**Background**

A maker of rehabilitation equipment, selling and renting through medical dealers, needs an elbow continuous passive motion machine on a mobile stand. After surgery it bends the patient's elbow and turns the forearm under power, while the patient sits or lies beside it. Dealers set it up and repair it; therapists fit it to each patient.

**Goals**

- Elbow: 5° past straight to 140° bent, up to 180° a minute, 30 N m continuous, 45 N m peak.
- Forearm rotation: 90° each way, up to 180° a minute, 6 N m continuous, 9 N m peak.
- Carry a 5 kg limb with its centre of mass 200 mm from the elbow.
- Serve the left or right arm, changed over with one hand tool.
- Fit 320 to 410 mm from elbow axis to the far end of the hand support.
- Set the elbow axis 760 to 970 mm above the floor.
- Set the upper arm from level to at least 80° downward, in steps of 20° or less, and turn it 45° each way about the stand.
- Releasing one adjustment lets nothing drop.
- Forearm padding and straps come off for washing without tools.
- Dealers can replace a drive's electronics with hand tools.

**Constraints**

- 250 machines a year.
- Base within a 750 mm circle, castors in any position; mass up to 25 kg.
- IEC 60601-1: no tipping on a 5° slope, loaded, in any setting, or on 10° when empty for transport; powered parts trap no finger.
- The patient can stop the machine at any time. A pulled or broken control lead also stops it. The limb stays held without power, and travel stays limited if the control fails.
- 230 V mains, 50 W, IEC 60320 C14 inlet.
- A 3.5 mm jack triggers a muscle stimulator.
- Indoor use, wiped with disinfectant.

**Design reasoning**

## What the limb asks

The limb needs 5 × 9.81 × 0.2 = 9.8 N m at the elbow. The moving arm adds about 18.7 N m at full length (estimate), so 28.5 of the 30 N m is spoken for.

A stiff joint is the harder case. At 200 mm, 45 N m is 225 N on the cuff. At the shortest forearm setting, 320 mm, the cuff is 124 mm from the elbow, and the same torque is 363 N. A setting of 291 mm would bring the cuff to 95 mm and the force to 474 N, so the length slot stops short of it.

## Where the drives and the limb go

| Choice | Taken | Alternative | Why it loses |
|---|---|---|---|
| Elbow drive | Worm gear, motor lying across the output axis | Motor in line with the axis | Motor, gearbox and encoder are 110 mm long and would block one end of the shaft, which the other arm needs; it would also need a brake |
| Either arm | Output at both ends, reversible crank | Turn the whole machine round | That rotates the layout but doesn't mirror it |
| Forearm drive | Beyond the hand, in line with the forearm | Ring round the forearm | It must open to admit a bandaged limb, yet stay guided through 180° |
| Base | Five legs | Four legs | With castors trailing inward at 303 mm radius, the tipping edge is 214 mm out, against 245 mm |

The forearm drive's place has a price: 1.9 kg (estimate) at 0.58 m takes 11 N m from the elbow.

## One gear unit in two strengths

Both drives share case, lids, bearings and covers. A one-start worm, module 1.5 and 18 mm pitch diameter, turns a 36-tooth wheel on 36 mm centres. Its lead angle is atan(1.5/18) = 4.8°, which should lock without power.

| | Elbow | Forearm |
|---|---|---|
| Gear motor | 3 N m, 21 rpm | 0.6 N m, 21 rpm |
| Output at about 0.35 worm efficiency | 3 × 36 × 0.35 = 38 N m | 7.6 N m |
| Needed | 30 N m | 6 N m |
| Speed | 21 × 360/36 = 210°/min | 210°/min |
| Wheel | bronze | acetal |

The elbow wheel sees 45/0.027 = 1.7 kN at peak, so it is bronze; the forearm's 9 N m gives 0.33 kN. Two 6004 bearings, 40 mm apart, carry the elbow shaft. The worst limb load, with half the wheel's force, puts (363 + 49) × 140/40 + 833 N = 2.3 kN on one, under its static rating of about 5 kN. The forearm's pair see more: 363 × 402/40 = 3.6 kN at the shortest setting.

Limit switches in the motor leads are set to trip 1° past the range. Steel pins stop a keyed arm 3° past it.

## Reaching the forearm from one side

The forearm lies 120 mm from the head's middle. A milled crank passes under the elbow from a steel lever on the shaft. It keeps 25 mm from the upper-arm rest's plate. For the other arm, the crank turns round and bolts to the lever on the far side: four screws, one 5 mm key, all in steel threads.

Square stainless tubes, 25 and 20 mm, telescope over 121 mm; the cradle slides 20 mm more. The inner tube's wall is 2 mm: 363 N × 0.382 m / 725 mm³ gives 191 MPa, of 205, where 1.5 mm would see 238. The upright under the forearm drive is 25 mm wide and sees 363 N × 0.382 m / 818 mm³ = 170 MPa; at 20 mm it would see 270.

The cradle's rail is 12 mm plate. Beside its thumb-screw slot, 150 N × 0.204 m / 468 mm³ gives 65 MPa at 30 N m on a 200 mm lever, and 363 N gives 158 MPa, of 193; a rail 25 mm wide would see 187. The rail widens from 28 to 38 mm toward its hub, where the moment is greatest: 363 N × 0.333 m / 708 mm³ = 171 MPa beside the hand clamp's slot.

## Hand settings that hold the arm

- **Height:** a 120 N gas spring inside the post meets about 90 N of raised parts (estimate), or 139 N with the limb. A knob clamps the post between a brass gib and an acetal strip.
- **Tilt:** 24 dog teeth give 15° steps. A spring keeps them meshed with the knob undone. They part only when the knob is pushed 2.5 mm while the other hand carries the arm.
- **Swivel:** 55° each way, limited by a pin. Further round, the loaded arm hangs too far over the tipping edge.

About 4.6 kg of steel sits low down in the legs: 2.86 kg in the two rear ones, opposite the arm, and 1.77 kg in the side ones.

## Materials and processes at 250 a year

| Pieces | Material | Process and what it asks |
|---|---|---|
| Hub, legs, floor plate, weights | S235 | laser; folded where needed; base welded |
| Outer and inner post | steel, 6063 | sawn tube |
| Collar, shoe, bush, slider | acetal | milled |
| Swivel stem, tilt axle | 304, C45 | turned, flats milled |
| Gear cases, brackets, head block, crank | 6061-T6 | milled; seats bored in line |
| Bearing lids | 6061-T6 | turned; seats in one chucking |
| Worms | 16MnCr5 | turned, hardened, ground |
| Output shafts | 304 elbow, 7075 forearm | turned, seats ground |
| Drive covers | ABS | moulded, 500 of each; draft, even walls |
| Levers, upright; arm tubes | 304 | laser; sawn |
| Rail, arm bracket, rests, cradle shell | 5052 | laser and bend; 1.5 t radius on rail and bracket |
| Controller shells | PA12 | powder printed; side sockets need no slides |
| Liner, pads; straps | foam; fabric | formed or poured; cut |

Motors, wheels, bearings, seals, sensors, castors, gas spring, knobs and the medical power supply are bought.

## Stop circuit and cables

The motor relay's coil is fed through the hand controller's lead and the stop key's normally closed contact. The key, a pulled plug or a broken core drops it without software, and it stays off until start is pressed.

A 5 mm cable runs from base to elbow drive to forearm drive, outside, with loops for each movement. Controller and drive sockets have six and eight pins, so they can't be swapped. The stimulator jack carries only a floating trigger.

## Building and repairing it

The base is welded and coated, then the floor plate is wired beside it and closed. Each drive is built on the bench: shaft, lids, worm, motor, sensors, board, covers. Post, head, arm and cradle follow.

The elbow board's plugs lie along its front and back edges. To change it, a dealer takes off the crank, both levers, the controller's holder, both covers with four screws each, and the band.

## Check against the brief

| Target | Verdict |
|---|---|
| Elbow range and speed | Met with the upper arm level: −5 to 140°, 210°/min. Missed from about 45° of tilt, where the forearm drive can meet base or floor. At 90° of tilt, with the post down and the forearm long, the elbow is 492 mm up and the drive reaches 675 mm from it, so it clears the floor only beyond about 60° of bend (estimate). The stroke must end there, by a switch on the tilt joint that brings in a further limit switch, tripped all the way from there to straight. Does the buyer need full stretch there? |
| Elbow 30 and 45 N m | Missed at the shortest setting: upright, inner tube and rail stay below yield under the 363 N that 45 N m puts on the cuff, but the clamps must still be made to bear it. The tube has only 7% in hand: notch and fatigue at the upright's weld must be worked out, and the wall thickened if they ask for it. The rail's hand clamp is the worst: its M8 stud sees 363 N × 0.333 m / 0.010 m = 12 kN. To be tested: the peak, 19% over the gearbox rating, once the maker's short-time limit is known to cover it, and the same clamp at 30 N m, where the stud sees 5 kN on a 200 mm lever and 8 kN at the shortest setting |
| Forearm drive | Range and speed met: 90° each way, 210°/min. The motor gives 7.6 N m for the 6 by estimate, but the acetal wheel's teeth, under 222 N then and 333 N at peak, must be worked out for heat and creep; if they fall short, this wheel must be bronze too. 9 N m peak to be tested; it also exceeds the gearbox rating by 19% |
| 5 kg limb | To be tested: 28.5 of 30 N m by estimate, a thin margin, from which the stronger clamps and the catches will take more. The 1.5 N m left is 0.24 kg at the forearm drive; any weight beyond that must be saved on the arm |
| Either arm, one tool | Met: four screws, one 5 mm key |
| Forearm length | Met, 320 to 461 mm |
| Elbow height | Met with the upper arm level, 743 to 993 mm. At 90° of tilt it is 492 to 742 mm, below the 760 asked: the buyer must say whether the range applies there, which would take a post with about 230 mm more travel |
| Tilt and swivel | Met, 90° in 15° steps; 55° each way |
| Nothing drops | Missed: with the forearm upright, the undone length lever lets the forearm drive slide, and the undone carrying-angle knob lets the arm lean over to its 10° stop; set both with the forearm level. The cradle's undone clamps let it slip up to 20 mm, and with the limb in, 19 N tends to lower the undone post. Post, length, carrying angle and cradle need sprung catches that hold with the clamp undone |
| Washing | Met; liner and straps peel off |
| Drive repair | Met with hand tools, though crank, levers and both covers come off first; on the forearm drive, rail and rail hub instead of crank and levers |
| 250 a year | Processes suit; tooling not costed |
| Base circle | Met, about 742 of 750 mm with the castors at their worst angle |
| Mass | The pieces add up to about 22.6 of 25 kg, which leaves 2.4 kg for the stronger clamps, the catches and the tilt switch; to be weighed with them |
| Tipping | Estimated 7° loaded, 14° empty, and 6° with all 5 kg in the cuff at full length; to be tested. With legs 30 mm shorter and the tipping edge 221 mm out, that last case would fall to 4°. The 24 mm more, under a centre of mass about 0.6 m up, are worth atan(24/600) = 2.3° (estimate) |
| Finger traps | Missed in the closest settings. With the forearm at 291 mm the cradle would pass head and rest at about 6 mm (estimate); from 320 mm it stays further off, but not surely 25 mm. The crank keeps 25 mm from the rest's plate, but the soft pad comes nearer: to be tested. Cradle end and pad must be cut back, and the hand controller hung clear of the bent arm's cuff, until 25 mm stays free in every setting |
| Stop and travel limits | Provided by the relay circuit, limit switches and end stops; to be tested |
| Holding without power | To be tested with warm grease; if a worm creeps, its motor needs a brake |
| Mains, 50 W | Met: C14 inlet; motors take 24 × 1.07 = 26 W at their limits, which leaves 24 W for the boards and the supply's loss |
| Stimulator jack | Met: 3.5 mm socket in the front leg |
| Disinfectant | To be tested on the ABS covers, the acrylic window, the rest pads and the paint; whatever crazes or softens needs another material |

The model that follows doesn't yet have the tilt joint's switch with the further limit switch, the stronger clamps, the sprung catches, or the finger room round cradle, pad and hand controller. All of them hold up its release.

design.py (build123d, millimetres) builds the pieces and their assembly, and ends with product, the parts list, where each made piece names the folder of its shop programs. Its other words: bodies: what moves as one, the first standing still; joins: how the copies of a body hold; joints: a tree, each at 0 in the pose drawn; stops: copies that meet at the end of a range; couples: gears, screws, belts and cables; followers: pushed along until they touch; springs: their two ends; cables: drawn only; order: each copy with the way it comes from, and how far; show: about six seconds of the product at work; carries: the load of its use; yearly: how many are made in a year; spec: the ratings, loads, sizes and flows of such a product; drives: what moves each axis; tools: tool points with their payload. Part 1 of 5:

FILE: design.py
"""Elbow CPM machine on a mobile stand: a motor at the elbow bends the arm, a second one turns the forearm."""

import math
from functools import cache
from types import SimpleNamespace

from build123d import *


# ---- Base: a ten-sided hub and five sloping legs, folded from sheet and welded
LEGS = 5
LEG_ANGLES = [180 + k * 360 / LEGS for k in range(LEGS)]  # the first leg lies under the arm
BASE_T, BASE_BEND = 3, 3
HUB_R, HUB_TOP, HUB_H = 115, 108, 44  # to the legs' roots; top above the floor; skirt
TIP_R, TIP_TOP, TIP_H = 342, 74, 18
ROOT_HALF, TIP_HALF = 48, 22
LEG_SLOPE = math.degrees(math.atan2(HUB_TOP - TIP_TOP, TIP_R - HUB_R))
FACET_R = HUB_R * math.cos(math.pi / LEGS) + ROOT_HALF * math.sin(math.pi / LEGS)
FACET_HALF = HUB_R * math.sin(math.pi / LEGS) - ROOT_HALF * math.cos(math.pi / LEGS)
CASTOR_R, CASTOR_H, CASTOR_D, CASTOR_TRAIL, CASTOR_STEM = TIP_R - 20, 61, 50, 19, 12  # the stems stand as far out as they have room under the legs
CASTOR_TURNS = [170, 160, 170, 180, 145]  # how each castor trails, from its leg
CASTOR_PLATE_T, CASTOR_PLATE_L, CASTOR_PLATE_CORNER = 10, 22, 8
REAR_LEGS, SIDE_LEGS, WEIGHT_STUDS_X, WEIGHT_STUD_L, WEIGHT_HOLE = (2, 3), (1, 4), (35, 95), 30, 8
UPPER_WEIGHT, LOWER_WEIGHT = (20, 12, 155), (15, 12, 124)  # in a rear and in a side leg: thickness; from and to, down the leg
WEB_R, WEB_HALF, WEB_FOOT_HALF, WEB_FOOT = 114.7, 44.5, 12, 20
FLOOR_TOP, FLOOR_T, FLOOR_SCREW_R = 65, 3, 98
WEB_HOLE_Z, WEB_HOLE_W, WEB_HOLE = 88, -26, 10
SOCKETS, SOCKET_PINS = [(-96, -22), (-96, 22)], (6, 8)  # hand controller, drives: neither plug goes into the other's socket
JACKS = [(14, -13), (34, -13)]  # along and across the front leg: a 3.5 mm jack for a muscle stimulator's trigger, and an M8 service socket that its plug can't enter
MAINS_SWITCH, SWITCH_CUT = (96, 0), (22, 28.5)
INLET_ANGLE, INLET_Z, INLET_CUT = 72, 81.25, (27.5, 32)  # IEC 60320 C14, on the far side
SUPPLY_AT, SUPPLY_HOLES = (-27, -12), (62, 74)
EARTH_AT, HUB_EARTH_AT, EARTH_STUD_L = (-8, 78), (-18, 76), 10  # a screw in the floor plate, a stud under the hub's top
LOOP_X = -68  # the leads between hub and floor plate are laid out to here and back, so that the plate can lie beside the base
VENTS = [(x, -86) for x in (-20, -6)] + [(x, 58) for x in (-50, -36, -22)]
BOARD_T, STANDOFF_H = 1.6, 6
MAIN_BOARD_AT, MAIN_BOARD, MAIN_BOARD_HOLES = (39, -64), (44, 60), (36, 52)
MAIN_PLUGS = {"supply": (-12, 18), "drives": (-13, 9), "controller": (-13, 1), "stimulator": (-15, -8), "service": (-15, -16)}

# ---- Post: two rectangular tubes, with a gas spring inside
POST_X = 35
OUTER_POST, OUTER_WALL, OUTER_CORNER, OUTER_TOP = (30, 60), 1.5, 3, 521
INNER_POST, INNER_WALL, INNER_CORNER, INNER_BOTTOM, INNER_TOP = (25, 50), 2, 4, 212, 586
POST_PLATE_T, POST_SCREW_Y = 12, 17
COLLAR, COLLAR_H, COLLAR_LAP, COLLAR_PLAY = (34, 64), 10, 4, 0.5
COLLAR_TOP = OUTER_TOP - COLLAR_LAP + COLLAR_H
SLIDE_PLAY = 0.3
SHOE_H, SHOE_SPIGOT, PIN_Y = 12, 18, 15
CAP, CAP_H, CAP_SPIGOT = (38, 54), 20, 42
CAP_TOP = INNER_TOP + CAP_H
HEIGHT_TRAVEL = 250
HEIGHT_RANGE = [COLLAR_TOP - INNER_TOP, COLLAR_TOP - INNER_TOP + HEIGHT_TRAVEL]
HEIGHT_STOP_Z = INNER_BOTTOM + HEIGHT_RANGE[1] + 2.5  # the shoe meets an M5 screw
HEIGHT_KNOB_Z, GIB_W, GIB_T, STRIP_W, STAR_STUD = 462, 23, 3, 18, 20
GLIDE_L, GLIDE_LEAD_IN, GLIDE_LIP, GLIDE_POCKET = 100, 0.8, 2.5, (25, 10)  # the glide strip reaches down past the knob; room for its lip in the collar
GLIDE_T = (OUTER_POST[1] - INNER_POST[1] - SLIDE_PLAY) / 2 - OUTER_WALL  # as the shoe's rim, so that the clamped post stands upright
GAS_TUBE_L, GAS_ROD_L = 308, 372

# ---- Swivel and tilt joint
STEM_FLANGE_D, STEM_FLANGE_T, STEM_HEAD_D = 42, 5, 32
STEM_D, STEM_L, JOURNAL_D, JOURNAL_L = 16, 38, 28, 15
STEM_GROOVE_D, STEM_GROOVE_W, STEM_GROOVE_Z, SLUG_D, SLUG_L = 22, 7, -8, 6.6, 6
SWIVEL_KNOB_ANGLE = 70  # round the post from x, where the tilted head clears the knob over the whole swivel
SPOT_FACE_D, SPOT_FACE_R = 10, 26  # that knob's thread starts square on the cap's round corner
KEEPER_D, KEEPER_L, KEEPER_PLAY = 4, 30, 0.3  # a spring pin across the cap lies in the stem's groove and keeps the stem in
KEEPER_Y, KEEPER_Z = -(STEM_GROOVE_D + KEEPER_D) / 2 - KEEPER_PLAY, STEM_GROOVE_Z - (STEM_GROOVE_W - KEEPER_D) / 2 + KEEPER_PLAY
SWIVEL_PIN_R, SWIVEL_PIN_D, SWIVEL_PIN_L, SWIVEL_PIN_IN, SWIVEL_RANGE = 19.5, 5, 16, 11.5, 55
TILT_Z, TILT_RANGE = 646, 90
TONGUE_R, TONGUE_T = 18, 12
# Dog teeth with upright flanks lock the tilt in steps of 15 degrees, and a spring keeps them in mesh. They part only while the undone knob is pushed and the
# other hand carries the arm (40 N at the wrist drive): the arm's weight jams them with 700 N or more. Done up, the knob takes out all play
DOG_TEETH, TOOTH_RING, TOOTH_H, TOOTH_PLAY, TILT_PUSH = 24, (12.5, 17.5), 2, 0.1, 2.5
TILT_SPRING = SimpleNamespace(wire=1.25, outer=16, active_coils=4, free_length=26, fitted_length=12)  # 19 N with the knob undone, 23 N pushed
CHEEK_R, CHEEK_T, CHEEK_NECK = 19, 12, 30
TOOTHED_T, TOOTHED_CHAMFER, TILT_BOLT_L = 19, 1.5, 80
CHEEK_WASHER, HEAD_WASHER, END_PLAY = (18.2, 32, 2), (18.2, 24, 1), 0.1  # bronze, on both sides of the tongue
AXLE_D, AXLE_BORE, AXLE_PLAY, AXLE_SQUARE, AXLE_THREAD, AXLE_PITCH = 18, 8.5, 0.05, 14, 12, 1
AXLE_HEAD, AXLE_HEAD_CORNER, AXLE_HEAD_H, AXLE_WASHER_T, AXLE_NUT_H = 19, 3.5, 10, 2.5, 6  # the toothed cheek slides on the square head
AXLE_HEAD_PLAY = 0.1  # off the head, before it is plated
CHEEK_Y, TOOTHED_Y = TONGUE_T / 2 + CHEEK_WASHER[2], TONGUE_T / 2 + TOOTHED_T  # the stem's flats; the toothed cheek's outer face, on the near side
AXLE_Y = TONGUE_T / 2 + HEAD_WASHER[2] + END_PLAY  # the underside of the axle's head, on the near side
AXLE_JOURNAL_L, AXLE_SQUARE_L = AXLE_Y + CHEEK_Y, CHEEK_T - 0.5
AXLE_THREAD_L = 0.5 + AXLE_WASHER_T + AXLE_NUT_H + TILT_SPRING.fitted_length
CHEEK_POCKET, POCKET_CORNER = AXLE_Y + AXLE_HEAD_H + 0.4 - TONGUE_T / 2, 3.2  # room for that head, from the crests of the cheek's teeth
CHEEK_PIN_X, CHEEK_PIN_Z, CHEEK_PIN_D, CHEEK_PIN_L = 7.5, 619.5, 8, 28
BLOCK_X, BLOCK_W, BLOCK_BOTTOM, BLOCK_TOP = (-45, 33), 40, 674, 700  # x from the post's middle
RISER, RISER_WALL, RISER_SCREW_X, RISER_SCREW_L, RISER_GRIP = (60, 15), 2, 24, 120, 12

# ---- Drive unit, in its own frame: z is the output axis, x runs along the tail, y toward the worm
ELBOW_X, ELBOW_Z = -60, 802
DRUM_R, DRUM_HALF, DRUM_EDGE = 62, 43, 6
TAIL_Y, TAIL_L, TAIL_HALF, TAIL_EDGE = (14, 61.5), 174, 25, 8
TAIL_MID, TAIL_R = sum(TAIL_Y) / 2, (TAIL_Y[1] - TAIL_Y[0]) / 2
BAND_HALF, BAND_WALL, LIP_IN, LIP_H = 8, 2.7, 1.5, 2
SHELL_WALL, DRAFT, BAND_DRAFT, BAND_CROWN = 2.5, 1.5, 1, 0.15
TAIL_ROOT = 1.5  # the radius in the corner between tail and drum
SHELL_SCREWS, TAIL_SCREW = [(0, 48), (-48, 0), (34, -34)], (164, TAIL_MID)
SHAFT_HOLE_D, BOOT_HOLE_D = 22, 10
BAND_OUTLETS, SHELL_OUTLET = (145, 195), (-25, 28)  # angles round the drum; angle and distance from the middle
MODULE, TEETH, WHEEL_D, WHEEL_W, BACKLASH = 1.5, 36, 58.5, 14, 0.15  # the case is filled with polyglycol worm-gear grease
WORM_D, WORM_HALF = 18, 13
LEAD = math.pi * MODULE  # one start, at 4.8 degrees: it locks itself
WORM_Y = (MODULE * TEETH + WORM_D) / 2
WORM_NECK_D, WORM_COLLAR_X, WORM_SOCKET, SOCKET_PLAY = 14, 22, 15, 0.1  # the motor's keyed shaft floats in the socket
WORM_KEYWAY_X, WORM_RUN_OUT_D = 29, 4  # the keyway runs out into a cross hole
OUTPUT_BEARING, FAR_BEARING, NEAR_BEARING = (20, 42, 12), (10, 26, 8), (15, 28, 7)  # 6004; 7000 and 7902, face to face
FAR_BEARING_X, NEAR_BEARING_X, OUTPUT_BEARING_Z, SHIM_T = -26, 34.5, 14, 1
WORM_SHIM = (20, 28, 0.5)  # DIN 988, under the motor bracket: it is picked last, to take up the worm's end play
WORM_BORE_D, FAR_RELIEF_D, FAR_RELIEF_L, SLIDE_FIT = 26.5, 20, 3, 0.01  # the far journal slides into its ring, the near outer ring into an H7 seat
CASE_HALF, CASE_FACE, CASE_TOP, CASE_BOTTOM, CASE_BORE = 20, 40, 56, -40, 60
# The outline follows worm and wheel, with a lug for a cover screw: each corner with its radius
CASE_OUTLINE = {(CASE_FACE, CASE_BOTTOM): 6, (CASE_FACE, CASE_TOP): 0, (24, CASE_TOP): 6, (14, 53): 9, (-27, 53): 6, (-32, 47): 6, (-32, 29): 9, (-40, 7): 9,
                (-53, 5): 4, (-53, -5): 4, (-40, -7): 9, (-36, -21): 6, (-24, CASE_BOTTOM): 6}
LID_D, LID_FLANGE, LID_HUB_D, LID_TOP = 79, 3, 60, 30.5
LID_SCREWS = [(35 * math.cos(math.radians(a)), 35 * math.sin(math.radians(a))) for a in (30, 150, 210, 330)]
LID_JACKS, LID_PLAY = [(0, 35), (0, -35)], 0.1  # threads to push a lid off; each H7 seat is so much deeper than its ring, which leaves the shaft its end play
SENSOR_SCREW_R, SEAL = 24.5, (20, 28, 4)
BRACKET_T, BRACKET_BOTTOM, BRACKET_SCREWS = 8, -28.5, [(y, s * 15.5) for y in (51.5, -23.5) for s in (1, -1)]
MOTOR_X, MOTOR_SEAT_T, MOTOR_SEAT_D, BRACKET_RELIEF_D = CASE_FACE + BRACKET_T, 3.5, 6.5, 23
FOOT_Y, FOOT_HALF, FOOT_END = (-2, 16), 7.9, 127
FOOT_SCREWS_X = [POST_X - ELBOW_X + s * RISER_SCREW_X for s in (-1, 1)]
HOLDER_SCREWS = [(87, 7), (103, 7)]
SHAFT_D, SHAFT_COLLAR_D, SHAFT_SHOULDER, SQUARE, SQUARE_L, SHAFT_TAP_L = 20, 25, 44, 14, 5.5, 18
SQUARE_PLAY = 0.1  # off the shaft's square; the screw in the shaft's end clamps lever or hub against the shoulder
POT_FLAT = 9
KEY, KEY_L, KEY_Z, KEY_SINK, KEYWAY_TO = 6, 20, 3, 3.5, 12.8  # DIN 6885
WHEEL_KEYWAY = 6.05  # DIN 6885, D10
STOP_ARM_T, STOP_ARM_R, STOP_ARM_W, OVERRUN = 6, 27.5, 12, 3
STOP_PIN_R, STOP_PIN_D, STOP_PIN_L, STOP_PIN_IN = 25.5, 6, 14, 8
STOP_OFFSET = OVERRUN + math.degrees(math.asin((STOP_ARM_W + STOP_PIN_D) / 2 / STOP_PIN_R))
SWITCH_PLATE_T, SWITCH_PLATE_R, SWITCH_PLATE_HOLE = 2, 39, 3.1
SWITCH_R, SWITCH_SHIFT, SWITCH_LEAD, SWITCH_PITCH, SWITCH_T = 34, -5, 16.5, 6.5, 5.8
SWITCH_HINGE, SWITCH_REACH, SWITCH_LIFT, SWITCH_SWING = (-5.4, 5.3), 10.8, 12.5, 10.5  # of the roller lever
# The roller stands 13.4 above the switch's holes, trips at 12 and may go down to 11.5; slots set each switch to trip a degree past the range's end
SWITCH_PRESSED, SWITCH_SETTING = 11.75, 1
CAM_Z, CAM_T, CAM_HUB_R, CAM_LOBE_R, CAM_LOBE = 34.6, 5, 20, SWITCH_R - SWITCH_PRESSED, SWITCH_LEAD - 4
DRIVE_BOARD, DRIVE_BOARD_HOLES = (46, 58), (38, 30)
PLUG_ROW = 22.5  # side-entry sockets along the board's front and back edges: the wires leave toward the shells' flat faces
DRIVE_PLUGS = {"angle": (-17, PLUG_ROW), "bus out": (-4.5, PLUG_ROW), "bus in": (11.5, PLUG_ROW),
               "high": (-15, -PLUG_ROW), "low": (-6, -PLUG_ROW), "motor": (3, -PLUG_ROW), "encoder": (14, -PLUG_ROW)}
ELBOW_POSE, ELBOW_RANGE, WRIST_RANGE = 10, (-5, 140), 90
# keyway: where the key points as drawn; middle and sweep: its travel; motor sizes as the maker's sheet gives them
ELBOW = SimpleNamespace(keyway=270 - ELBOW_POSE, middle=270 - sum(ELBOW_RANGE) / 2, sweep=ELBOW_RANGE[1] - ELBOW_RANGE[0],
                        d=36, gear=39.5, can=57, encoder=14, shaft=8, key=3, key_out=1.2, boss=22, boss_h=2.5, pcd=28)
WRIST = SimpleNamespace(keyway=270, middle=270, sweep=2 * WRIST_RANGE,
                        d=28, gear=33, can=38, encoder=12, shaft=6, key=2, key_out=0.8, boss=16, boss_h=2, pcd=22)
MOTOR_SHAFT_L, MOTOR_KEY = 20, (7.5, 17.5)

# ---- Arm, in its own frame: x runs from the elbow axis to the hand, z up, y toward the head
FOREARM_Y, WRIST_X, ARM_Z = 120, 577, -143
LEVER_W, LEVER_L, LEVER_T, LEVER_SCREW = 40, 58, 6, (10, 44)
CRANK_W, CRANK_T, CRANK_TOP, CRANK_LAP = 50, 14, -30, 3
CRANK_BEAM, CRANK_END = (-96, -76), -22
CRANK_SEAT, CRANK_HEAD_D, CRANK_HEAD_H, INSERT_D, INSERT_L = 2, 11, 8, 12, 15  # the bracket's seats; counterbores; steel threads
CRANK_FACE = FOREARM_Y - SHAFT_SHOULDER - LEVER_T
SEAT_X = CRANK_W / 2 - CRANK_SEAT
BRACKET_W, ARM_BRACKET_T, ARM_BRACKET_BEND, ARM_BRACKET_END, CRANK_SCREW_Y = 36, 10, 15, 222, 9
OUTER_ARM, INNER_ARM, ARM_WALL, INNER_ARM_WALL, ARM_CORNER = 25, 20, 1.5, 2, 3
OUTER_ARM_X, INNER_ARM_X, ARM_HOLES_X = (50, 320), (196, 600), (146, 204)
SADDLE_X, SADDLE_W, SADDLE_T = (135, 222), 19, 10
SADDLE_Z = ARM_Z - OUTER_ARM / 2 - SADDLE_T
# The arm turns on a thread-locked shoulder screw, which holds it with the knob right off; the knob only clamps, on a stud that is fast in the saddle
PIVOT_X, CARRY_KNOB_X, CARRY_RANGE = ARM_HOLES_X[0], 178, 10
PIVOT_D, PIVOT_L, PIVOT_HOLE, CARRY_STUD_L, CARRY_SLOT = 8, 12, 8.1, 35, 8.6
# From the elbow's axis to the cradle's far end the forearm is 320 to 461 long: 121 by the tubes and 20 by the cradle's slide.
# The stop screw's slot ends with the cuff 124 from the elbow, where the peak torque puts 363 N on it
LENGTH_RANGE, SLIDER_HEAD, SLIDER_SPIGOT = (-71, 50), 12, 20
LENGTH_STOP_X = INNER_ARM_X[0] + SLIDER_SPIGOT / 2
CLAMP_X, CLAMP_W, CLAMP_Z, CLAMP_SCREWS_X, CLAMP_LEVER_X = (290, 346), 34, (-21, 17), (301, 332), 335
CLAMP_PAD_D, PEG_HOLE_D = 16, 4.3  # the clamp's screws stand in tube and bush as pegs
UPRIGHT_W, UPRIGHT_T, UPRIGHT_FOOT, UPRIGHT_FLARE = 25, 8, 36, 12
HANGER_T, HANGER_W, HANGER_SCREW_X, HANGER_ANGLE, HANGER_L, HANGER_HOLE = 2, 18, 211, 75, 28, 12
HANGER_SLIT = 5.5  # the cable is laid in from the side, and a split grommet shuts the eye

# ---- Cradle, in the arm's frame
RAIL_HUB_D, RAIL_HUB_T, RAIL_GROOVE = 50, 9, 3
RAIL_W, RAIL_T, RAIL_BEND, RAIL_TOP, RAIL_Z, RAIL_END = 28, 12, 18, 27, -77, 255
RAIL_ROOT_W, RAIL_FLARE = 38, (458, 490)  # wider round the bend and up to the hub, where the moment is greatest
RAIL_SLOT, RAIL_WINDOW = 8.5, (266, 360)  # the window lies under the slide, where the moment is least
THUMB_WASHER = (6.4, 18, 1.6)  # DIN 9021
RAIL_X = WRIST_X - SHAFT_SHOULDER - RAIL_HUB_T + RAIL_GROOVE  # the face that lies in the hub
CRADLE_LIFT, CRADLE_TRAVEL, THUMB_X, THUMB_L = (-5, 10), 20, 380, 20  # the liner lies 50 to 35 under the forearm's axis
SLIDE_X, SLIDE_W, SLIDE_T, SLIDE_LIP = (262, 436), 35, 12, 3
SLIDE_POCKETS, POCKET_W, POCKET_DEPTH = [(277, 330), (390, 431)], 19, 7  # from below, between the threads
CRADLE_Z, CRADLE_X, CRADLE_SCREWS_X = RAIL_Z + RAIL_T + SLIDE_T, (153, 391), (271, 336)
CRADLE_T, CRADLE_FLAT, CRADLE_BEND, CRADLE_ANGLE, LINER_T, STRAP_T = 2, 14, 28, 75, 5, 2
# a wing's edge, as (along the arm, height above the rolled part): cuff, wrist, hand
WINGS = [(CRADLE_X[0], 0), (CRADLE_X[0] - 4, 18), (CRADLE_X[0] + 12, 44), (226, 44), (252, 3), (270, 3), (279, 28), (321, 28),
         (326, 3), (348, 3), (352, 24), (376, 24), (CRADLE_X[1], 10), (CRADLE_X[1], 0)]
# straps: middle along the arm, width of the webbing, where it leaves the wing, radius of its shoulders
CUFF_STRAP, WRIST_STRAP, HAND_STRAP = (195, 50, 44, 24), (300, 38, 28, 12), (364, 20, 24, 12)
# Straps and liner peel off hook tape, to be washed or changed for each patient. A strap goes right round the shell and closes on itself,
# with 95 mm (hand, wrist) and 115 mm (cuff) to spare for a large or bandaged limb
STRAP_START, STRAP_TUCK, TAPE_T, STRAP_PLAY = 6, 45, 1.5, 0.5
LINER_TAPE, LINER_TAPES_X = (45, 12), (195, 303, 365)

# ---- Upper-arm rests, one on each side of the head, for the left and the right arm
REST_TOP, REST_T, REST_BEND, REST_SLOPE = 770, 6, 8, 55
PAD_ENDS = [(10, 45), (-50, 36)]  # x and radius of the rear and the front end
# The plate's outer edge follows its pad's; nose and inner edge stand back under the soft pad, to keep 25 mm from the crank
REST_ENDS, REST_AT, REST_SKEW = [(0, 37), (-64, 24)], (14, 7), 4.5
REST_TONGUE_X, REST_TONGUE_W, REST_TONGUE_L, REST_SCREW_X, REST_SCREW_Z = 14, 30, 56, 8, 684
REST_DROP = 10  # slots set the pad's floor 24 to 34 under the elbow's axis
PAD_H, PAD_FLOOR, PAD_HOLLOW_R, PAD_EDGE = 40, 8, 46, 2.5

# ---- Hand controller, in its own frame: x along it, z out of its face
CONTROL_AT, CONTROL_LEAN = (124, 816), 32
CONTROL, CONTROL_HALF, CONTROL_CORNER, CONTROL_EDGE, CONTROL_WALL = (152, 46), 13, 12, 4, 2
CONTROL_SCREWS = [(x, y) for x in (-62, 64) for y in (-13, 13)]
KEYPAD_BOARD, KEYPAD_Z, KEYPAD_PLUG = (138, 36), 2.4, (-57, 0)
KEYS, KEY_D = [(x, y) for x in (22, 36) for y in (-8, 8)], 10  # at the end that stands clear of the drive's tail
STOP_KEY_AT, STOP_KEY = (50, 0), (20, 12)  # a hollow key over a microswitch, whose normally closed contact feeds the motor relay's coil
STOP_KEY_WALL, STOP_SWITCH_H, STOP_PLUNGER_H, STOP_PLUNGER_X, STOP_KEY_PLAY = 1.5, 6.5, 7.4, -1.5, 0.2  # it trips 0.4 down
SWITCH_TAGS = (-5.08, 0, 5.08)  # common, normally open, normally closed
DISPLAY_X, WINDOW, WINDOW_T, WINDOW_LAP = -4, (32, 24), 1, 3
BAIL_D, BAIL_HALF, BAIL_OUT, BAIL_IN, BAIL_BEND, BAIL_Z = 3, 54, 7, 9, 5, -4
HOLDER_WALL, HOLDER_NECK, HOLDER_NOSE = 22, 21, 12
HOLDER_T, HOLDER_BEND, HOLDER_FROM, HOLDER_LIP, HOLDER_PLAY, HOLDER_POST = 3, 3, -54, 6.5, 0.4, 20

# ---- Standard parts
PRESS = 0.02  # holes for dowels and outer rings are this much under size
PITCH = {2: 0.4, 3: 0.5, 4: 0.7, 5: 0.8, 6: 1, 8: 1.25, 10: 1.5, 12: 1.75}
CORE = {2: 1.6, 3: 2.5, 4: 3.3, 5: 4.2, 6: 5, 8: 6.8, 10: 8.5, 12: 10.2}
CLEAR = {2: 2.4, 3: 3.4, 4: 4.5, 5: 5.5, 6: 6.6, 8: 9, 10: 11}
LEVER_M6 = SimpleNamespace(d=6, stud=12, length=45, hub=14, collar=10, seat=4, top=20, tip=30)
LEVER_M8 = SimpleNamespace(d=8, stud=30, length=63, hub=18.5, collar=13, seat=6, top=26, tip=39)
BUS_D, LEAD_D = 5, 3.5  # the drives' cable and the hand controller's

LOW = (Align.CENTER, Align.CENTER, Align.MIN)
HIGH = (Align.CENTER, Align.CENTER, Align.MAX)
CUT = Mode.SUBTRACT


# ======== Features that many pieces share

def sin(degrees):
    return math.sin(math.radians(degrees))


def cos(degrees):
    return math.cos(math.radians(degrees))


def polar(radius, degrees):
    return radius * cos(degrees), radius * sin(degrees)


def grid(size):
    """The four corners of a hole pattern."""
    return [(sx * size[0] / 2, sy * size[1] / 2) for sx in (-1, 1) for sy in (-1, 1)]


def facing(point, out, x=None):
    """A place on a face, with z pointing out of it."""
    return Plane(point, x_dir=x, z_dir=out).location


def bore(d, depth):
    """A plain hole, down from each of the current places."""
    Cylinder(d / 2, depth, align=HIGH, mode=CUT)


def tapped(d, depth):
    """A blind thread, with the tap drill two pitches deeper."""
    bore(d, depth)
    bore(CORE[d], depth + 2 * PITCH[d])


def block(x, y, z, mode=Mode.ADD):
    """A box between two values on each axis."""
    with Locations((sum(x) / 2, sum(y) / 2, sum(z) / 2)):
        Box(abs(x[1] - x[0]), abs(y[1] - y[0]), abs(z[1] - z[0]), mode=mode)


def spun(*points, mode=Mode.ADD):
    """A body of revolution about z from its (radius, z) corners."""
    with BuildSketch(Plane.XZ, mode=Mode.PRIVATE) as section:
        Polygon(*points, align=None)
    revolve(section.sketch, Axis.Z, mode=mode)


def rounded(size, corner, z, mode=Mode.ADD, grow=0):
    """A rectangle with round corners, grown all round by half of grow, between two heights."""
    with BuildSketch(Plane.XY.offset(z[0]), mode=Mode.PRIVATE) as section:
        RectangleRounded(size[0] + grow, size[1] + grow, corner)
    extrude(section.sketch, z[1] - z[0], mode=mode)


def tube(size, wall, corner, length):
    rounded(size, corner, (0, length))
    if corner > wall:
        rounded(size, corner - wall, (0, length), CUT, -2 * wall)
    else:
        Box(size[0] - 2 * wall, size[1] - 2 * wall, length, align=LOW, mode=CUT)


def fold(edge, angle, radius, t, width):
    """Bends the sheet at edge (on its underside, x pointing on), up if angle is positive; gives the plane of the flange."""
    axis = Axis(edge.from_local_coords((0, 0, t + radius if angle > 0 else -radius)), edge.y_dir * (-1 if angle > 0 else 1))
    corners = [edge.from_local_coords((0, y, z)) for y, z in ((-width / 2, 0), (width / 2, 0), (width / 2, t), (-width / 2, t))]
    add(Solid.revolve(Face(Wire.make_polygon(corners)), abs(angle), axis))
    turned = lambda v: v.rotate(Axis((0, 0, 0), axis.direction), abs(angle))
    return Plane(axis.position + turned(edge.origin - axis.position), x_dir=turned(edge.x_dir), z_dir=turned(edge.z_dir))


def flange(plane, length, width, t, corner=0):
    """A straight run of sheet from plane; gives the plane at its end."""
    with BuildSketch(plane, mode=Mode.PRIVATE) as run:
        Rectangle(length, width, align=(Align.MIN, Align.CENTER))
        if corner:
            fillet(run.vertices().group_by(Axis.X)[-1], corner)
    extrude(run.sketch, t, dir=plane.z_dir)
    return plane.shift_origin(plane.from_local_coords((length, 0, 0)))


def edge_at(x, y, angle):
    """An edge of a flat blank on the XY plane, facing the way of angle."""
    return Plane((x, y, 0), x_dir=(cos(angle), sin(angle), 0), z_dir=(0, 0, 1))


# ======== Base

@cache
def make_hub():
    flat_r, skirt = FACET_R - BASE_BEND - BASE_T, HUB_H - BASE_BEND - BASE_T
    leg_half = ROOT_HALF - BASE_BEND - BASE_T
    corners = [Vector(r, w).rotate(Axis.Z, a + turn) for a in LEG_ANGLES
               for r, w, turn in ((HUB_R, -leg_half, 0), (HUB_R, leg_half, 0), (flat_r, -FACET_HALF, 180 / LEGS), (flat_r, FACET_HALF, 180 / LEGS))]
    with BuildPart() as hub:
        with BuildSketch():
            Polygon(*corners, align=None)
            with Locations((POST_X, 0)):
                RectangleRounded(OUTER_POST[0] + 0.3, OUTER_POST[1] + 0.3, OUTER_CORNER, mode=CUT)
            with Locations(*SOCKETS):
                Circle(16.2 / 2, mode=CUT)  # GX16 panel hole
            with Locations(MAINS_SWITCH):
                Rectangle(*SWITCH_CUT, mode=CUT)
        extrude(amount=BASE_T)
        for angle in (a + 180 / LEGS for a in LEG_ANGLES):
            facet = fold(edge_at(*polar(flat_r, angle), angle), -90, BASE_BEND, BASE_T, 2 * FACET_HALF)
            flange(facet, skirt, 2 * FACET_HALF, BASE_T)
            if angle % 360 == INLET_ANGLE:
                with BuildSketch(facet):
                    with Locations((HUB_TOP - BASE_BEND - BASE_T - INLET_Z, 0)):
                        RectangleRounded(*INLET_CUT, 2)
                extrude(amount=BASE_T, mode=CUT)
    return hub.part


LEG_FLAT = math.hypot(TIP_R - HUB_R, HUB_TOP - TIP_TOP) - BASE_BEND - BASE_T
LEG_SKEW = math.degrees(math.atan2(ROOT_HALF - TIP_HALF, LEG_FLAT))


def leg(holes):
    """A tapering channel; x runs down its slope from the hub."""
    bend = BASE_BEND + BASE_T
    root, tip, side = ROOT_HALF - bend, TIP_HALF - bend, LEG_FLAT / cos(LEG_SKEW)
    plumb = math.tan(math.radians(LEG_SLOPE))  # the skirt's root edge stands upright, against the hub's
    with BuildPart() as part:
        with BuildSketch():
            Polygon((0, -root), (LEG_FLAT, -tip), (LEG_FLAT, tip), (0, root), align=None)
            for hole in holes:
                with Locations(hole):
                    Circle(10.2 / 2, mode=CUT)
        extrude(amount=BASE_T)
        for s in (1, -1):
            skirt = fold(edge_at(LEG_FLAT / 2, s * (root + tip) / 2, s * (90 - LEG_SKEW)), -90, BASE_BEND, BASE_T, side)
            with BuildSketch(skirt):
                Polygon((0, s * side / 2), (0, -s * (side / 2 + 3)), (TIP_H - bend, -s * (side / 2 + 5)),
                        (HUB_H - bend, s * (side / 2 - plumb * (HUB_H - bend))), align=None)
            extrude(amount=BASE_T, dir=skirt.z_dir)
        nose = fold(edge_at(LEG_FLAT, 0, 0), LEG_SLOPE - 90, BASE_BEND, BASE_T, 2 * tip)
        flange(nose, TIP_H - bend, 2 * tip + 4, BASE_T)
    return part.part


@cache
def make_leg():
    return leg([])


@cache
def make_front_leg():
    return leg(JACKS)


@cache
def make_leg_web():  # closes the hub toward a leg and carries the floor plate; x points down
    height = HUB_TOP - BASE_T - FLOOR_TOP
    flat = height - BASE_BEND - BASE_T
    with BuildPart() as web:
        with BuildSketch():
            Rectangle(height, 2 * WEB_HALF, align=(Align.MIN, Align.CENTER))
            with Locations((flat, 0)):
                Rectangle(height, 2 * (WEB_FOOT_HALF + BASE_T), align=(Align.MIN, Align.CENTER), mode=CUT)
            with Locations((HUB_TOP - BASE_T - WEB_HOLE_Z, WEB_HOLE_W)):
                Circle(WEB_HOLE / 2, mode=CUT)
        extrude(amount=BASE_T)
        foot = fold(edge_at(flat, 0, 0), -90, BASE_BEND, BASE_T, 2 * WEB_FOOT_HALF)
        flange(foot, WEB_FOOT, 2 * WEB_FOOT_HALF, BASE_T, 4)
        with Locations(foot.location * Pos(WEB_R - BASE_T - BASE_BEND - FLOOR_SCREW_R, 0, BASE_T)):
            bore(CLEAR[6], BASE_T)
    return web.part


@cache
def make_castor_plate():  # lies between a leg's skirts
    def half(x):
        along = (CASTOR_R + x - HUB_R) * cos(LEG_SLOPE) + (HUB_TOP - BASE_T - CASTOR_H) * sin(LEG_SLOPE)
        return ROOT_HALF - BASE_T - (ROOT_HALF - TIP_HALF) * along / LEG_FLAT
    end = CASTOR_PLATE_L / 2
    with BuildPart() as plate:
        with BuildSketch() as outline:
            Polygon((-end, -half(-end)), (end, -half(end)), (end, half(end)), (-end, half(-end)), align=None)
            fillet(outline.vertices().group_by(Axis.X)[-1], CASTOR_PLATE_CORNER)  # clear of the leg's bends
            Circle(10 / 2, mode=CUT)  # M10 for the castor's stem
        extrude(amount=CASTOR_PLATE_T)
    return plate.part


def weight(t, start, end):
    """Lies under a leg's flat, between its bends; x as in the leg."""
    half = lambda x: ROOT_HALF - BASE_BEND - BASE_T - (ROOT_HALF - TIP_HALF) * x / LEG_FLAT
    with BuildPart() as part:
        with BuildSketch() as outline:
            Polygon((start, -half(start)), (end, -half(end)), (end, half(end)), (start, half(start)), align=None)
            fillet(outline.vertices(), 4)
            with Locations(*[(x, 0) for x in WEIGHT_STUDS_X]):
                Circle(WEIGHT_HOLE / 2, mode=CUT)
        extrude(amount=t)
    return part.part


@cache
def make_upper_weight():
    return weight(*UPPER_WEIGHT)


@cache
def make_lower_weight():
    return weight(*LOWER_WEIGHT)


SUPPLY_SCREWS = [(SUPPLY_AT[0] + x, SUPPLY_AT[1] + y) for x, y in grid(SUPPLY_HOLES)]
MAIN_BOARD_SCREWS = [(MAIN_BOARD_AT[0] + x, MAIN_BOARD_AT[1] + y) for x, y in grid(MAIN_BOARD_HOLES)]
FLOOR_SCREWS = [polar(FLOOR_SCREW_R, a) for a in LEG_ANGLES]
POST_SCREWS = [(POST_X, s * POST_SCREW_Y) for s in (-1, 1)]


@cache
def make_floor_plate():
    with BuildPart() as plate:
        with BuildSketch() as outline:
            RegularPolygon(WEB_R, LEGS, major_radius=False, rotation=LEG_ANGLES[0] + 180 / LEGS)
            RegularPolygon(FACET_R - BASE_T - 0.7, LEGS, major_radius=False, rotation=LEG_ANGLES[0], mode=Mode.INTERSECT)
            fillet(outline.vertices(), 6)
            for d, places in ((CLEAR[6], FLOOR_SCREWS), (CLEAR[8], POST_SCREWS), (CLEAR[3], SUPPLY_SCREWS), (3, MAIN_BOARD_SCREWS), (4, [EARTH_AT]), (7, VENTS)):
                with Locations(*places):
                    Circle(d / 2, mode=CUT)
        extrude(amount=FLOOR_T)
    return plate.part


def board(size, holes, d, corner=2):
    with BuildPart() as part:
        with BuildSketch():
            RectangleRounded(*size, corner)
            with Locations(*holes):
                Circle(d / 2, mode=CUT)
        extrude(amount=BOARD_T)
    return part.part


@cache
def make_main_board():
    return board(MAIN_BOARD, grid(MAIN_BOARD_HOLES), 3.2)


# ======== Post

@cache
def make_outer_post():
    with BuildPart() as post:
        tube(OUTER_POST, OUTER_WALL, OUTER_CORNER, OUTER_TOP - FLOOR_TOP)
        for z, d in ((HEIGHT_KNOB_Z, CLEAR[8]), (HEIGHT_STOP_Z, CLEAR[5])):
            with Locations(facing((0, OUTER_POST[1] / 2, z - FLOOR_TOP), (0, 1, 0))):
                bore(d, 2 * OUTER_WALL)
    return post.part


@cache
def make_post_foot():
    with BuildPart() as foot:
        rounded(OUTER_POST, OUTER_CORNER, (0, POST_PLATE_T), grow=-2 * OUTER_WALL - 0.2)
        with Locations((0, -POST_SCREW_Y, POST_PLATE_T), (0, POST_SCREW_Y, POST_PLATE_T)):
            bore(8, POST_PLATE_T)
        with Locations((0, 0, POST_PLATE_T)):
            bore(6, POST_PLATE_T)
    return foot.part


STRIP_TOP, COLLAR_SCREW_Y = OUTER_TOP - COLLAR_LAP, (OUTER_POST[1] + POST_PLATE_T) / 2


@cache
def make_clamp_strip():  # threads for the height knob, the stop screw and the collar's screw, on the post's back
    apart, top = HEIGHT_KNOB_Z - HEIGHT_STOP_Z, STRIP_TOP - HEIGHT_KNOB_Z
    with BuildPart() as strip:
        with BuildSketch():
            with Locations((0, -apart)):
                Circle(STRIP_W / 2)
                Rectangle(STRIP_W, apart + top, align=(Align.CENTER, Align.MIN))
                Circle(5 / 2, mode=CUT)
            Circle(8 / 2, mode=CUT)
        extrude(amount=POST_PLATE_T)
        with Locations(facing((0, top, POST_PLATE_T / 2), (0, 1, 0))):
            tapped(4, 8)
    return strip.part


GIB_BOTTOM = HEIGHT_STOP_Z + 5 / 2


@cache
def make_clamp_gib():  # spreads the height knob's force over the inner post; stands on the stop screw, under the collar
    with BuildPart() as gib:
        with BuildSketch():
            RectangleRounded(GIB_W, OUTER_TOP - 0.5 - GIB_BOTTOM, 2, align=(Align.CENTER, Align.MIN))
        extrude(amount=GIB_T)
    return gib.part


@cache
def make_glide_strip():  # backs the inner post opposite the gib, so that the outer tube takes the knob's force; hangs on that tube's end by its lip
    with BuildPart() as strip:
        with BuildSketch() as outline:
            Rectangle(GIB_W, GLIDE_L, align=(Align.CENTER, Align.MAX))
            chamfer(outline.vertices().group_by(Axis.Y)[0], GLIDE_LEAD_IN * 2)
        extrude(amount=GLIDE_T)
        chamfer(strip.edges().filter_by(Axis.X).group_by(Axis.Y)[0], GLIDE_LEAD_IN)
        block((-GIB_W / 2, GIB_W / 2), (0, GLIDE_LIP), (0, GLIDE_T + OUTER_WALL))
    return strip.part


@cache
def make_clamp_slug():  # between the swivel's knob and the stem
    with BuildPart() as slug:
        Cylinder(SLUG_D / 2, SLUG_L, align=LOW)
        chamfer(slug.edges().sort_by(Axis.Z)[-1], 0.3)
    return slug.part


CAP_PIN_Z, SHOE_PIN_Z = INNER_TOP - CAP_SPIGOT / 2, INNER_BOTTOM + SHOE_SPIGOT / 2
POST_PINS = [(y, z) for z in (CAP_PIN_Z, SHOE_PIN_Z) for y in (-PIN_Y, PIN_Y)]


@cache
def make_inner_post():
    with BuildPart() as post:
        tube(INNER_POST, INNER_WALL, INNER_CORNER, INNER_TOP - INNER_BOTTOM)
        with Locations(*[facing((INNER_POST[0] / 2, y, z - INNER_BOTTOM), (1, 0, 0)) for y, z in POST_PINS]):
            bore(4, INNER_POST[0])
    return post.part


@cache
def make_post_collar():
    with BuildPart() as collar:
        rounded(COLLAR, 5, (0, COLLAR_H))
        with BuildSketch() as lug:  # screwed to the clamp strip
            Rectangle(STRIP_W, COLLAR_SCREW_Y + POST_PLATE_T / 2, align=(Align.CENTER, Align.MIN))
            fillet(lug.vertices().group_by(Axis.Y)[-1], 4)
        extrude(amount=COLLAR_H)
        fillet([e for e in collar.edges().filter_by(Axis.Z) if abs(abs(e.center().X) - STRIP_W / 2) < 0.01 and abs(e.center().Y - COLLAR[1] / 2) < 0.01], 1.6)
        rounded(OUTER_POST, OUTER_CORNER, (0, COLLAR_LAP), CUT, COLLAR_PLAY)  # over the coated tube's end
        with BuildSketch(Plane.XY.offset(COLLAR_LAP)):  # shuts the glide strip in
            with Locations((0, -(OUTER_POST[1] + COLLAR_PLAY) / 2)):
                RectangleRounded(*GLIDE_POCKET, 1.6, align=(Align.CENTER, Align.MIN))
        extrude(amount=GLIDE_LIP + SLIDE_PLAY, mode=CUT)
        rounded(INNER_POST, INNER_CORNER, (0, COLLAR_H), CUT, SLIDE_PLAY)
        with Locations((0, COLLAR_SCREW_Y, COLLAR_H)):
            bore(CLEAR[4], COLLAR_H)
    return collar.part


@cache
def make_post_shoe():
    with BuildPart() as shoe:
        rounded(OUTER_POST, OUTER_CORNER, (-SHOE_H, 0), grow=-2 * OUTER_WALL - SLIDE_PLAY)
        rounded(INNER_POST, INNER_CORNER, (0, SHOE_SPIGOT), grow=-2 * INNER_WALL - 0.2)
        chamfer(shoe.faces().sort_by(Axis.Z)[-1].edges(), 0.4)
        with Locations((0, 0, SHOE_SPIGOT)):
            bore(10, SHOE_H + SHOE_SPIGOT)
        with Locations(*[facing((INNER_POST[0] / 2, y, SHOE_PIN_Z - INNER_BOTTOM), (1, 0, 0)) for y in (-PIN_Y, PIN_Y)]):
            bore(4, INNER_POST[0])
    return shoe.part


@cache
def make_post_cap():
    with BuildPart() as cap:
        rounded(CAP, 9, (0, CAP_H))
        rounded(INNER_POST, INNER_CORNER, (-CAP_SPIGOT, 0), grow=-2 * INNER_WALL - 0.2)
        with Locations((0, 0, CAP_H)):
            bore(STEM_D, STEM_L + 2)
            bore(JOURNAL_D, JOURNAL_L + 0.5)
        chamfer(cap.faces().sort_by(Axis.Z)[-1].edges(), 0.4)
        with Locations((0, -SWIVEL_PIN_R, CAP_H)):
            bore(SWIVEL_PIN_D - PRESS, SWIVEL_PIN_IN)
        with Locations(facing((0, 0, -CAP_SPIGOT), (0, 0, -1))):
            tapped(6, 10)  # the gas spring's stud
        with Locations(facing((*polar(SPOT_FACE_R, SWIVEL_KNOB_ANGLE), CAP_H + STEM_GROOVE_Z), (*polar(1, SWIVEL_KNOB_ANGLE), 0))):
            bore(8, SPOT_FACE_R)  # the swivel's knob
            Cylinder(SPOT_FACE_D / 2, CAP[1] / 2, align=LOW, mode=CUT)
        with Locations(facing((CAP[0] / 2, KEEPER_Y, CAP_H + KEEPER_Z), (1, 0, 0))):
            bore(KEEPER_D, CAP[0])
        with Locations(*[facing((INNER_POST[0] / 2, y, CAP_PIN_Z - INNER_TOP), (1, 0, 0)) for y in (-PIN_Y, PIN_Y)]):
            bore(4, INNER_POST[0])
    return cap.part


# ======== Swivel, tilt joint, head carrier

STEM_TOP = TILT_Z - TONGUE_R - 0.1 - CAP_TOP  # the tongue's corner and flank stop on it
STEM_R, JOURNAL_R, STEM_WAY = STEM_D / 2 - 0.03, JOURNAL_D / 2 - 0.03, 2 * (SWIVEL_RANGE - 1.5)
STEM_SHANK = [(STEM_R - 0.8, -STEM_L), (STEM_R, 0.8 - STEM_L), (STEM_R, -JOURNAL_L), (JOURNAL_R - 0.5, -JOURNAL_L), (JOURNAL_R, 0.5 - JOURNAL_L),
              (JOURNAL_R, 0), (STEM_FLANGE_D / 2, 0), (STEM_FLANGE_D / 2, STEM_FLANGE_T)]
STEM_HEAD = [(STEM_HEAD_D / 2, STEM_TOP), (STEM_HEAD_D / 2, STEM_FLANGE_T)]


@cache
def make_swivel_stem():
    with BuildPart() as stem:
        spun((0, -STEM_L), *STEM_SHANK, *STEM_HEAD[::-1], (0, STEM_TOP))
        with Locations((0, 0, STEM_GROOVE_Z)):
            Cylinder(JOURNAL_D / 2, STEM_GROOVE_W, mode=CUT)  # the slug and the keeper pin run in this groove
            Cylinder(STEM_GROOVE_D / 2, STEM_GROOVE_W)
        for s in (-1, 1):
            block((-STEM_HEAD_D, STEM_HEAD_D), (s * CHEEK_Y, s * STEM_HEAD_D), (STEM_FLANGE_T, STEM_TOP), CUT)
        with BuildSketch():  # the stop pin's way
            SlotArc(CenterArc((0, 0), SWIVEL_PIN_R, -90 - STEM_WAY / 2, STEM_WAY, mode=Mode.PRIVATE), SWIVEL_PIN_D + 1)
        extrude(amount=STEM_FLANGE_T, mode=CUT)
        with Locations(*[facing((s * CHEEK_PIN_X, CHEEK_Y, CHEEK_PIN_Z - CAP_TOP), (0, 1, 0)) for s in (-1, 1)]):
            bore(CHEEK_PIN_D - PRESS, 2 * CHEEK_Y)
    return stem.part


def groove_half(radius):
    """Half the width of the gap between two dog teeth."""
    return radius * math.tan(math.radians(90 / DOG_TEETH)) + TOOTH_PLAY / 4


def tooth_ring(turn):
    """Dog teeth on z = 0; the flanks point to the axis, so two rings bed along their whole width."""
    inner, outer = TOOTH_RING[0] - 1, TOOTH_RING[1] + 1
    with BuildPart() as ring:
        with BuildSketch():
            Circle(TOOTH_RING[1])
            Circle(TOOTH_RING[0], mode=CUT)
            with PolarLocations(0, DOG_TEETH, turn):
                Polygon(*[(r, s * groove_half(r)) for r, s in ((inner, -1), (outer, -1), (outer, 1), (inner, 1))], align=None, mode=CUT)
        extrude(amount=TOOTH_H)
    return ring.part


@cache
def make_fixed_cheek():  # dowelled and welded to the stem; its square takes the arm's moment from the axle
    with BuildPart() as part:
        with BuildSketch() as outline:
            Circle(CHEEK_R)
            Rectangle(CHEEK_NECK, TILT_Z - CAP_TOP - STEM_FLANGE_T - 0.5, align=(Align.CENTER, Align.MAX))
            fillet(outline.vertices().group_by(Axis.Y)[0], 2)
            with Locations(*[(s * CHEEK_PIN_X, CHEEK_PIN_Z - TILT_Z) for s in (-1, 1)]):
                Circle((CHEEK_PIN_D - PRESS) / 2, mode=CUT)
            Rectangle(AXLE_SQUARE, AXLE_SQUARE, mode=CUT)
        extrude(amount=CHEEK_T)
    return part.part


TOOTHED_OUTLINE = [(TOOTH_RING[1] - TOOTHED_CHAMFER, 0), (TOOTH_RING[1], TOOTHED_CHAMFER), (TOOTH_RING[1], TOOTHED_T - TOOTH_H)]


@cache
def make_toothed_cheek():  # the round boss on the near side; z = 0 is its outer face
    with BuildPart() as part:
        spun((0, 0), *TOOTHED_OUTLINE, (0, TOOTHED_T - TOOTH_H))
        rounded((AXLE_HEAD, AXLE_HEAD), POCKET_CORNER, (TOOTHED_T - CHEEK_POCKET, TOOTHED_T), CUT)
        with Locations((0, 0, TOOTHED_T)):
            bore(8, TOOTHED_T)
        with Locations((0, 0, TOOTHED_T - TOOTH_H)):
            add(tooth_ring(180 / DOG_TEETH))
    return part.part


AXLE_R, AXLE_SHOULDER = (AXLE_D - AXLE_PLAY) / 2, -AXLE_JOURNAL_L - AXLE_SQUARE_L
AXLE_END = AXLE_SHOULDER - AXLE_THREAD_L
AXLE_OUTLINE = [(AXLE_THREAD / 2 - 0.6, AXLE_END), (AXLE_THREAD / 2, AXLE_END + 0.6), (AXLE_THREAD / 2, AXLE_SHOULDER), (AXLE_R - 0.4, AXLE_SHOULDER),
                (AXLE_R, AXLE_SHOULDER + 0.4), (AXLE_R, 0)]


@cache
def make_tilt_axle():  # z = 0 is the head's underside; the nut draws the journal's end against the fixed cheek, and the knob's bolt passes through
    with BuildPart() as axle:
        spun((0, AXLE_END), *AXLE_OUTLINE, (0, 0))
        rounded((AXLE_HEAD, AXLE_HEAD), AXLE_HEAD_CORNER, (0, AXLE_HEAD_H), grow=-AXLE_HEAD_PLAY)
        chamfer(axle.faces().sort_by(Axis.Z)[-1].edges(), 0.4)
        with BuildSketch(Plane.XY.offset(AXLE_SHOULDER)):
            Circle(AXLE_D)
            Rectangle(AXLE_SQUARE - AXLE_PLAY, AXLE_SQUARE - AXLE_PLAY, mode=CUT)
        extrude(amount=AXLE_SQUARE_L, mode=CUT)
        with Locations((0, 0, AXLE_HEAD_H)):
            bore(AXLE_BORE, AXLE_HEAD_H - AXLE_END)
    return axle.part


@cache
def make_tilt_spring():  # between the axle's nut and the knob's washer
    with BuildPart() as spring:
        add(make_ring(TILT_SPRING.outer - 2 * TILT_SPRING.wire, TILT_SPRING.outer, TILT_SPRING.fitted_length))
    return spring.part


RISER_TOP = ELBOW_Z + FOOT_Y[0]
RISER_SEAT = RISER_TOP + RISER_GRIP - RISER_SCREW_L
REST_SCREWS_X = [REST_TONGUE_X + s * REST_SCREW_X for s in (-1, 1)]

@cache
def make_head_block():  # the tilt axis is y
    bottom, top = BLOCK_BOTTOM - TILT_Z, BLOCK_TOP - TILT_Z
    with BuildPart() as part:
        block(BLOCK_X, (-BLOCK_W / 2, BLOCK_W / 2), (bottom, top))
        fillet(part.edges().filter_by(Axis.Y), 3)
        with BuildSketch(Plane.XZ) as tongue:
            with Locations((0, -TONGUE_R)):
                Rectangle(2 * TONGUE_R, bottom + TONGUE_R, align=(Align.CENTER, Align.MIN))
            fillet(tongue.vertices().group_by(Axis.Y)[0].sort_by(Axis.X)[0], TONGUE_R)
            Circle(AXLE_D / 2, mode=CUT)
        extrude(amount=TONGUE_T / 2, both=True)
        fillet([e for e in part.edges().filter_by(Axis.Y) if abs(e.center().Z - bottom) < 0.01 and e.length < BLOCK_W - 1], 7.5)
        with Locations(*[facing((s * RISER_SCREW_X, 0, bottom - 6), (0, 0, -1)) for s in (-1, 1)]):
            bore(CLEAR[6], top - bottom + 6)
            bore(11, RISER_SEAT - BLOCK_BOTTOM + 6)
        with Locations(*[facing((x - POST_X, s * BLOCK_W / 2, REST_SCREW_Z - TILT_Z), (0, s, 0)) for x in REST_SCREWS_X for s in (-1, 1)]):
            tapped(5, 11.5)
        with Locations(facing((0, -TONGUE_T / 2, 0), (0, -1, 0), (1, 0, 0))):
            add(tooth_ring(0))
    return part.part


@cache
def make_riser():
    with BuildPart() as riser:
        tube(RISER, RISER_WALL, 0.5, RISER_TOP - BLOCK_TOP)
    return riser.part


def rest_outline(ends):
    (rear, big), (front, small) = ends
    turn = math.degrees(math.acos((small - big) / (rear - front)))  # where the straight sides touch both ends
    with BuildSketch() as outline:
        Polygon(*[(x + r * cos(turn), s * r * sin(turn)) for x, r, s in ((rear, big, 1), (front, small, 1), (front, small, -1), (rear, big, -1))], align=None)
        for x, r in ends:
            with Locations((x, 0)):
                Circle(r)
    return outline.sketch


def rest_plate(side):
    """side: the way along y in which the head lies."""
    run = (FOREARM_Y - REST_TONGUE_L - BLOCK_W / 2 - REST_T - REST_BEND) / cos(REST_SLOPE)
    with BuildPart() as plate:
        with BuildSketch():
            with Locations(Pos(REST_AT[0], -side * REST_AT[1]) * Rot(0, 0, side * REST_SKEW)):
                add(rest_outline(REST_ENDS))
            with Locations((REST_TONGUE_X, side * REST_TONGUE_L / 2)):
                Rectangle(REST_TONGUE_W, REST_TONGUE_L)
        extrude(amount=REST_T)
        slope = fold(edge_at(REST_TONGUE_X, side * REST_TONGUE_L, side * 90), -REST_SLOPE, REST_BEND, REST_T, REST_TONGUE_W)
        foot = fold(flange(slope, run, REST_TONGUE_W, REST_T), REST_SLOPE - 90, REST_BEND, REST_T, REST_TONGUE_W)
        drop = REST_TOP - REST_T + foot.origin.Z
        flange(foot, drop - BLOCK_BOTTOM, REST_TONGUE_W, REST_T, 4)
        with BuildSketch(foot):
            with Locations(*[(drop - REST_SCREW_Z - REST_DROP / 2, s * REST_SCREW_X) for s in (-1, 1)]):
                SlotCenterToCenter(REST_DROP, CLEAR[5])
        extrude(amount=REST_T, mode=CUT)
    return plate.part


@cache
def make_near_rest_plate():
    return rest_plate(1)


@cache
def make_far_rest_plate():
    return rest_plate(-1)


@cache
def make_rest_pad():  # a saddle of self-skinning foam
    with BuildPart() as pad:
        extrude(rest_outline(PAD_ENDS), PAD_H, dir=(0, 0, 1), taper=2)
        with Locations(facing((0, 0, PAD_FLOOR + PAD_HOLLOW_R), (1, 0, 0), (0, 0, 1))):
            Cylinder(PAD_HOLLOW_R, 300, mode=CUT)
        fillet(pad.faces().sort_by_distance((0, 0, PAD_FLOOR + 1))[0].edges(), PAD_EDGE)
    return pad.part


# ======== Hand controller and its holder

LEAD_OUTLET = facing((-CONTROL[0] / 2, 0, 0), (-1, 0, 0))


def controller_half():
    with BuildPart() as half:
        with BuildSketch():
            RectangleRounded(*CONTROL, CONTROL_CORNER)
        extrude(amount=CONTROL_HALF, taper=DRAFT)
        fillet(half.edges().group_by(Axis.Z)[-1], CONTROL_EDGE)
        offset(amount=-CONTROL_WALL, openings=half.faces().sort_by(Axis.Z)[0])
        with Locations(LEAD_OUTLET):  # a notch: the boot is laid in before the halves are closed
            bore(BOOT_HOLE_D, 2 * CONTROL_WALL)
    return half.part


@cache
def make_controller_front():
    inside = CONTROL_HALF - CONTROL_WALL
    with BuildPart() as front:
        add(controller_half())
        with Locations(*[(x, y, KEYPAD_Z + BOARD_T) for x, y in CONTROL_SCREWS]):
            Cylinder(3.5, inside - KEYPAD_Z - BOARD_T, align=LOW)
            Cylinder(2.3 / 2, inside - KEYPAD_Z - BOARD_T, align=LOW, mode=CUT)
        with Locations(*[(x, y, CONTROL_HALF) for x, y in KEYS]):
            bore(KEY_D + 0.6, CONTROL_WALL)
        with BuildSketch(Plane.XY.offset(inside)):
            with Locations(STOP_KEY_AT):
                SlotOverall(STOP_KEY[0] + 0.6, STOP_KEY[1] + 0.6, rotation=90)
        extrude(amount=CONTROL_WALL, mode=CUT)
        with Locations((DISPLAY_X, 0, CONTROL_HALF)):
            Box(WINDOW[0] + 0.4, WINDOW[1] + 0.4, WINDOW_T, align=HIGH, mode=CUT)
            Box(WINDOW[0] - 2 * WINDOW_LAP, WINDOW[1] - 2 * WINDOW_LAP, CONTROL_WALL, align=HIGH, mode=CUT)
    return front.part


@cache
def make_controller_back():
    inside = CONTROL_HALF - CONTROL_WALL
    with BuildPart() as back:
        add(mirror(controller_half(), Plane.XY, mode=Mode.PRIVATE))
        with Locations(*[(x, y, KEYPAD_Z) for x, y in CONTROL_SCREWS]):
            Cylinder(4.5, inside + KEYPAD_Z, align=HIGH)
            bore(3.2, 3)
        with Locations(*[(x, y, KEYPAD_Z - 2) for x, y in CONTROL_SCREWS]):
            bore(6, CONTROL_HALF + KEYPAD_Z)
        for x in (-BAIL_HALF, BAIL_HALF):  # sockets for the bail
            block((x - 3, x + 3), (CONTROL[1] / 2 - BAIL_IN - 1.5, CONTROL[1] / 2 - 1.5), (-CONTROL_HALF + 3.5, BAIL_Z + 3))
            with Locations(facing((x, CONTROL[1] / 2, BAIL_Z), (0, 1, 0))):
                bore(BAIL_D + 0.1, BAIL_IN + 0.5)
    return back.part


@cache
def make_keypad_board():
    with BuildPart() as part:
        add(board(KEYPAD_BOARD, CONTROL_SCREWS, 3.2, 6))
        with Locations(*[(STOP_KEY_AT[0], STOP_KEY_AT[1] + tag, BOARD_T) for tag in SWITCH_TAGS]):
            bore(1.1, BOARD_T)  # the stop switch's pins
    return part.part


KEY_MAT_AT, KEY_MAT = (37, 0), (46, 35)
STOP_KEY_ON_MAT = (STOP_KEY_AT[0] - KEY_MAT_AT[0], STOP_KEY_AT[1])


@cache
def make_key_mat():  # its rim stands on the board; each key hangs in a thin skin over its switch
    height = CONTROL_HALF - CONTROL_WALL - KEYPAD_Z - BOARD_T
    with BuildPart() as mat:
        rounded(KEY_MAT, 4, (0, height))
        rounded(KEY_MAT, 2.5, (0, height - 1), CUT, -3)
        with Locations(*[(x - KEY_MAT_AT[0], y, height) for x, y in KEYS]):
            Cylinder(KEY_D / 2, CONTROL_WALL + 1.5, align=LOW)
        with BuildSketch(Plane.XY.offset(height)):
            with Locations(STOP_KEY_ON_MAT):
                SlotOverall(*STOP_KEY, rotation=90)
        extrude(amount=CONTROL_WALL + 1.5)
        with BuildSketch():
            with Locations(STOP_KEY_ON_MAT):
                SlotOverall(*[size - 2 * STOP_KEY_WALL for size in STOP_KEY], rotation=90)
        extrude(amount=STOP_PLUNGER_H + STOP_KEY_PLAY, mode=CUT)
        with Locations(*[(x - KEY_MAT_AT[0], y, height) for x, y in KEYS]):
            Cylinder(2, height - 2.7, align=HIGH)
        fillet(mat.edges().group_by(Axis.Z)[-1], 1)
    return mat.part


@cache
def make_window():
    with BuildPart() as window:
        rounded(WINDOW, 1, (0, WINDOW_T))
    return window.part
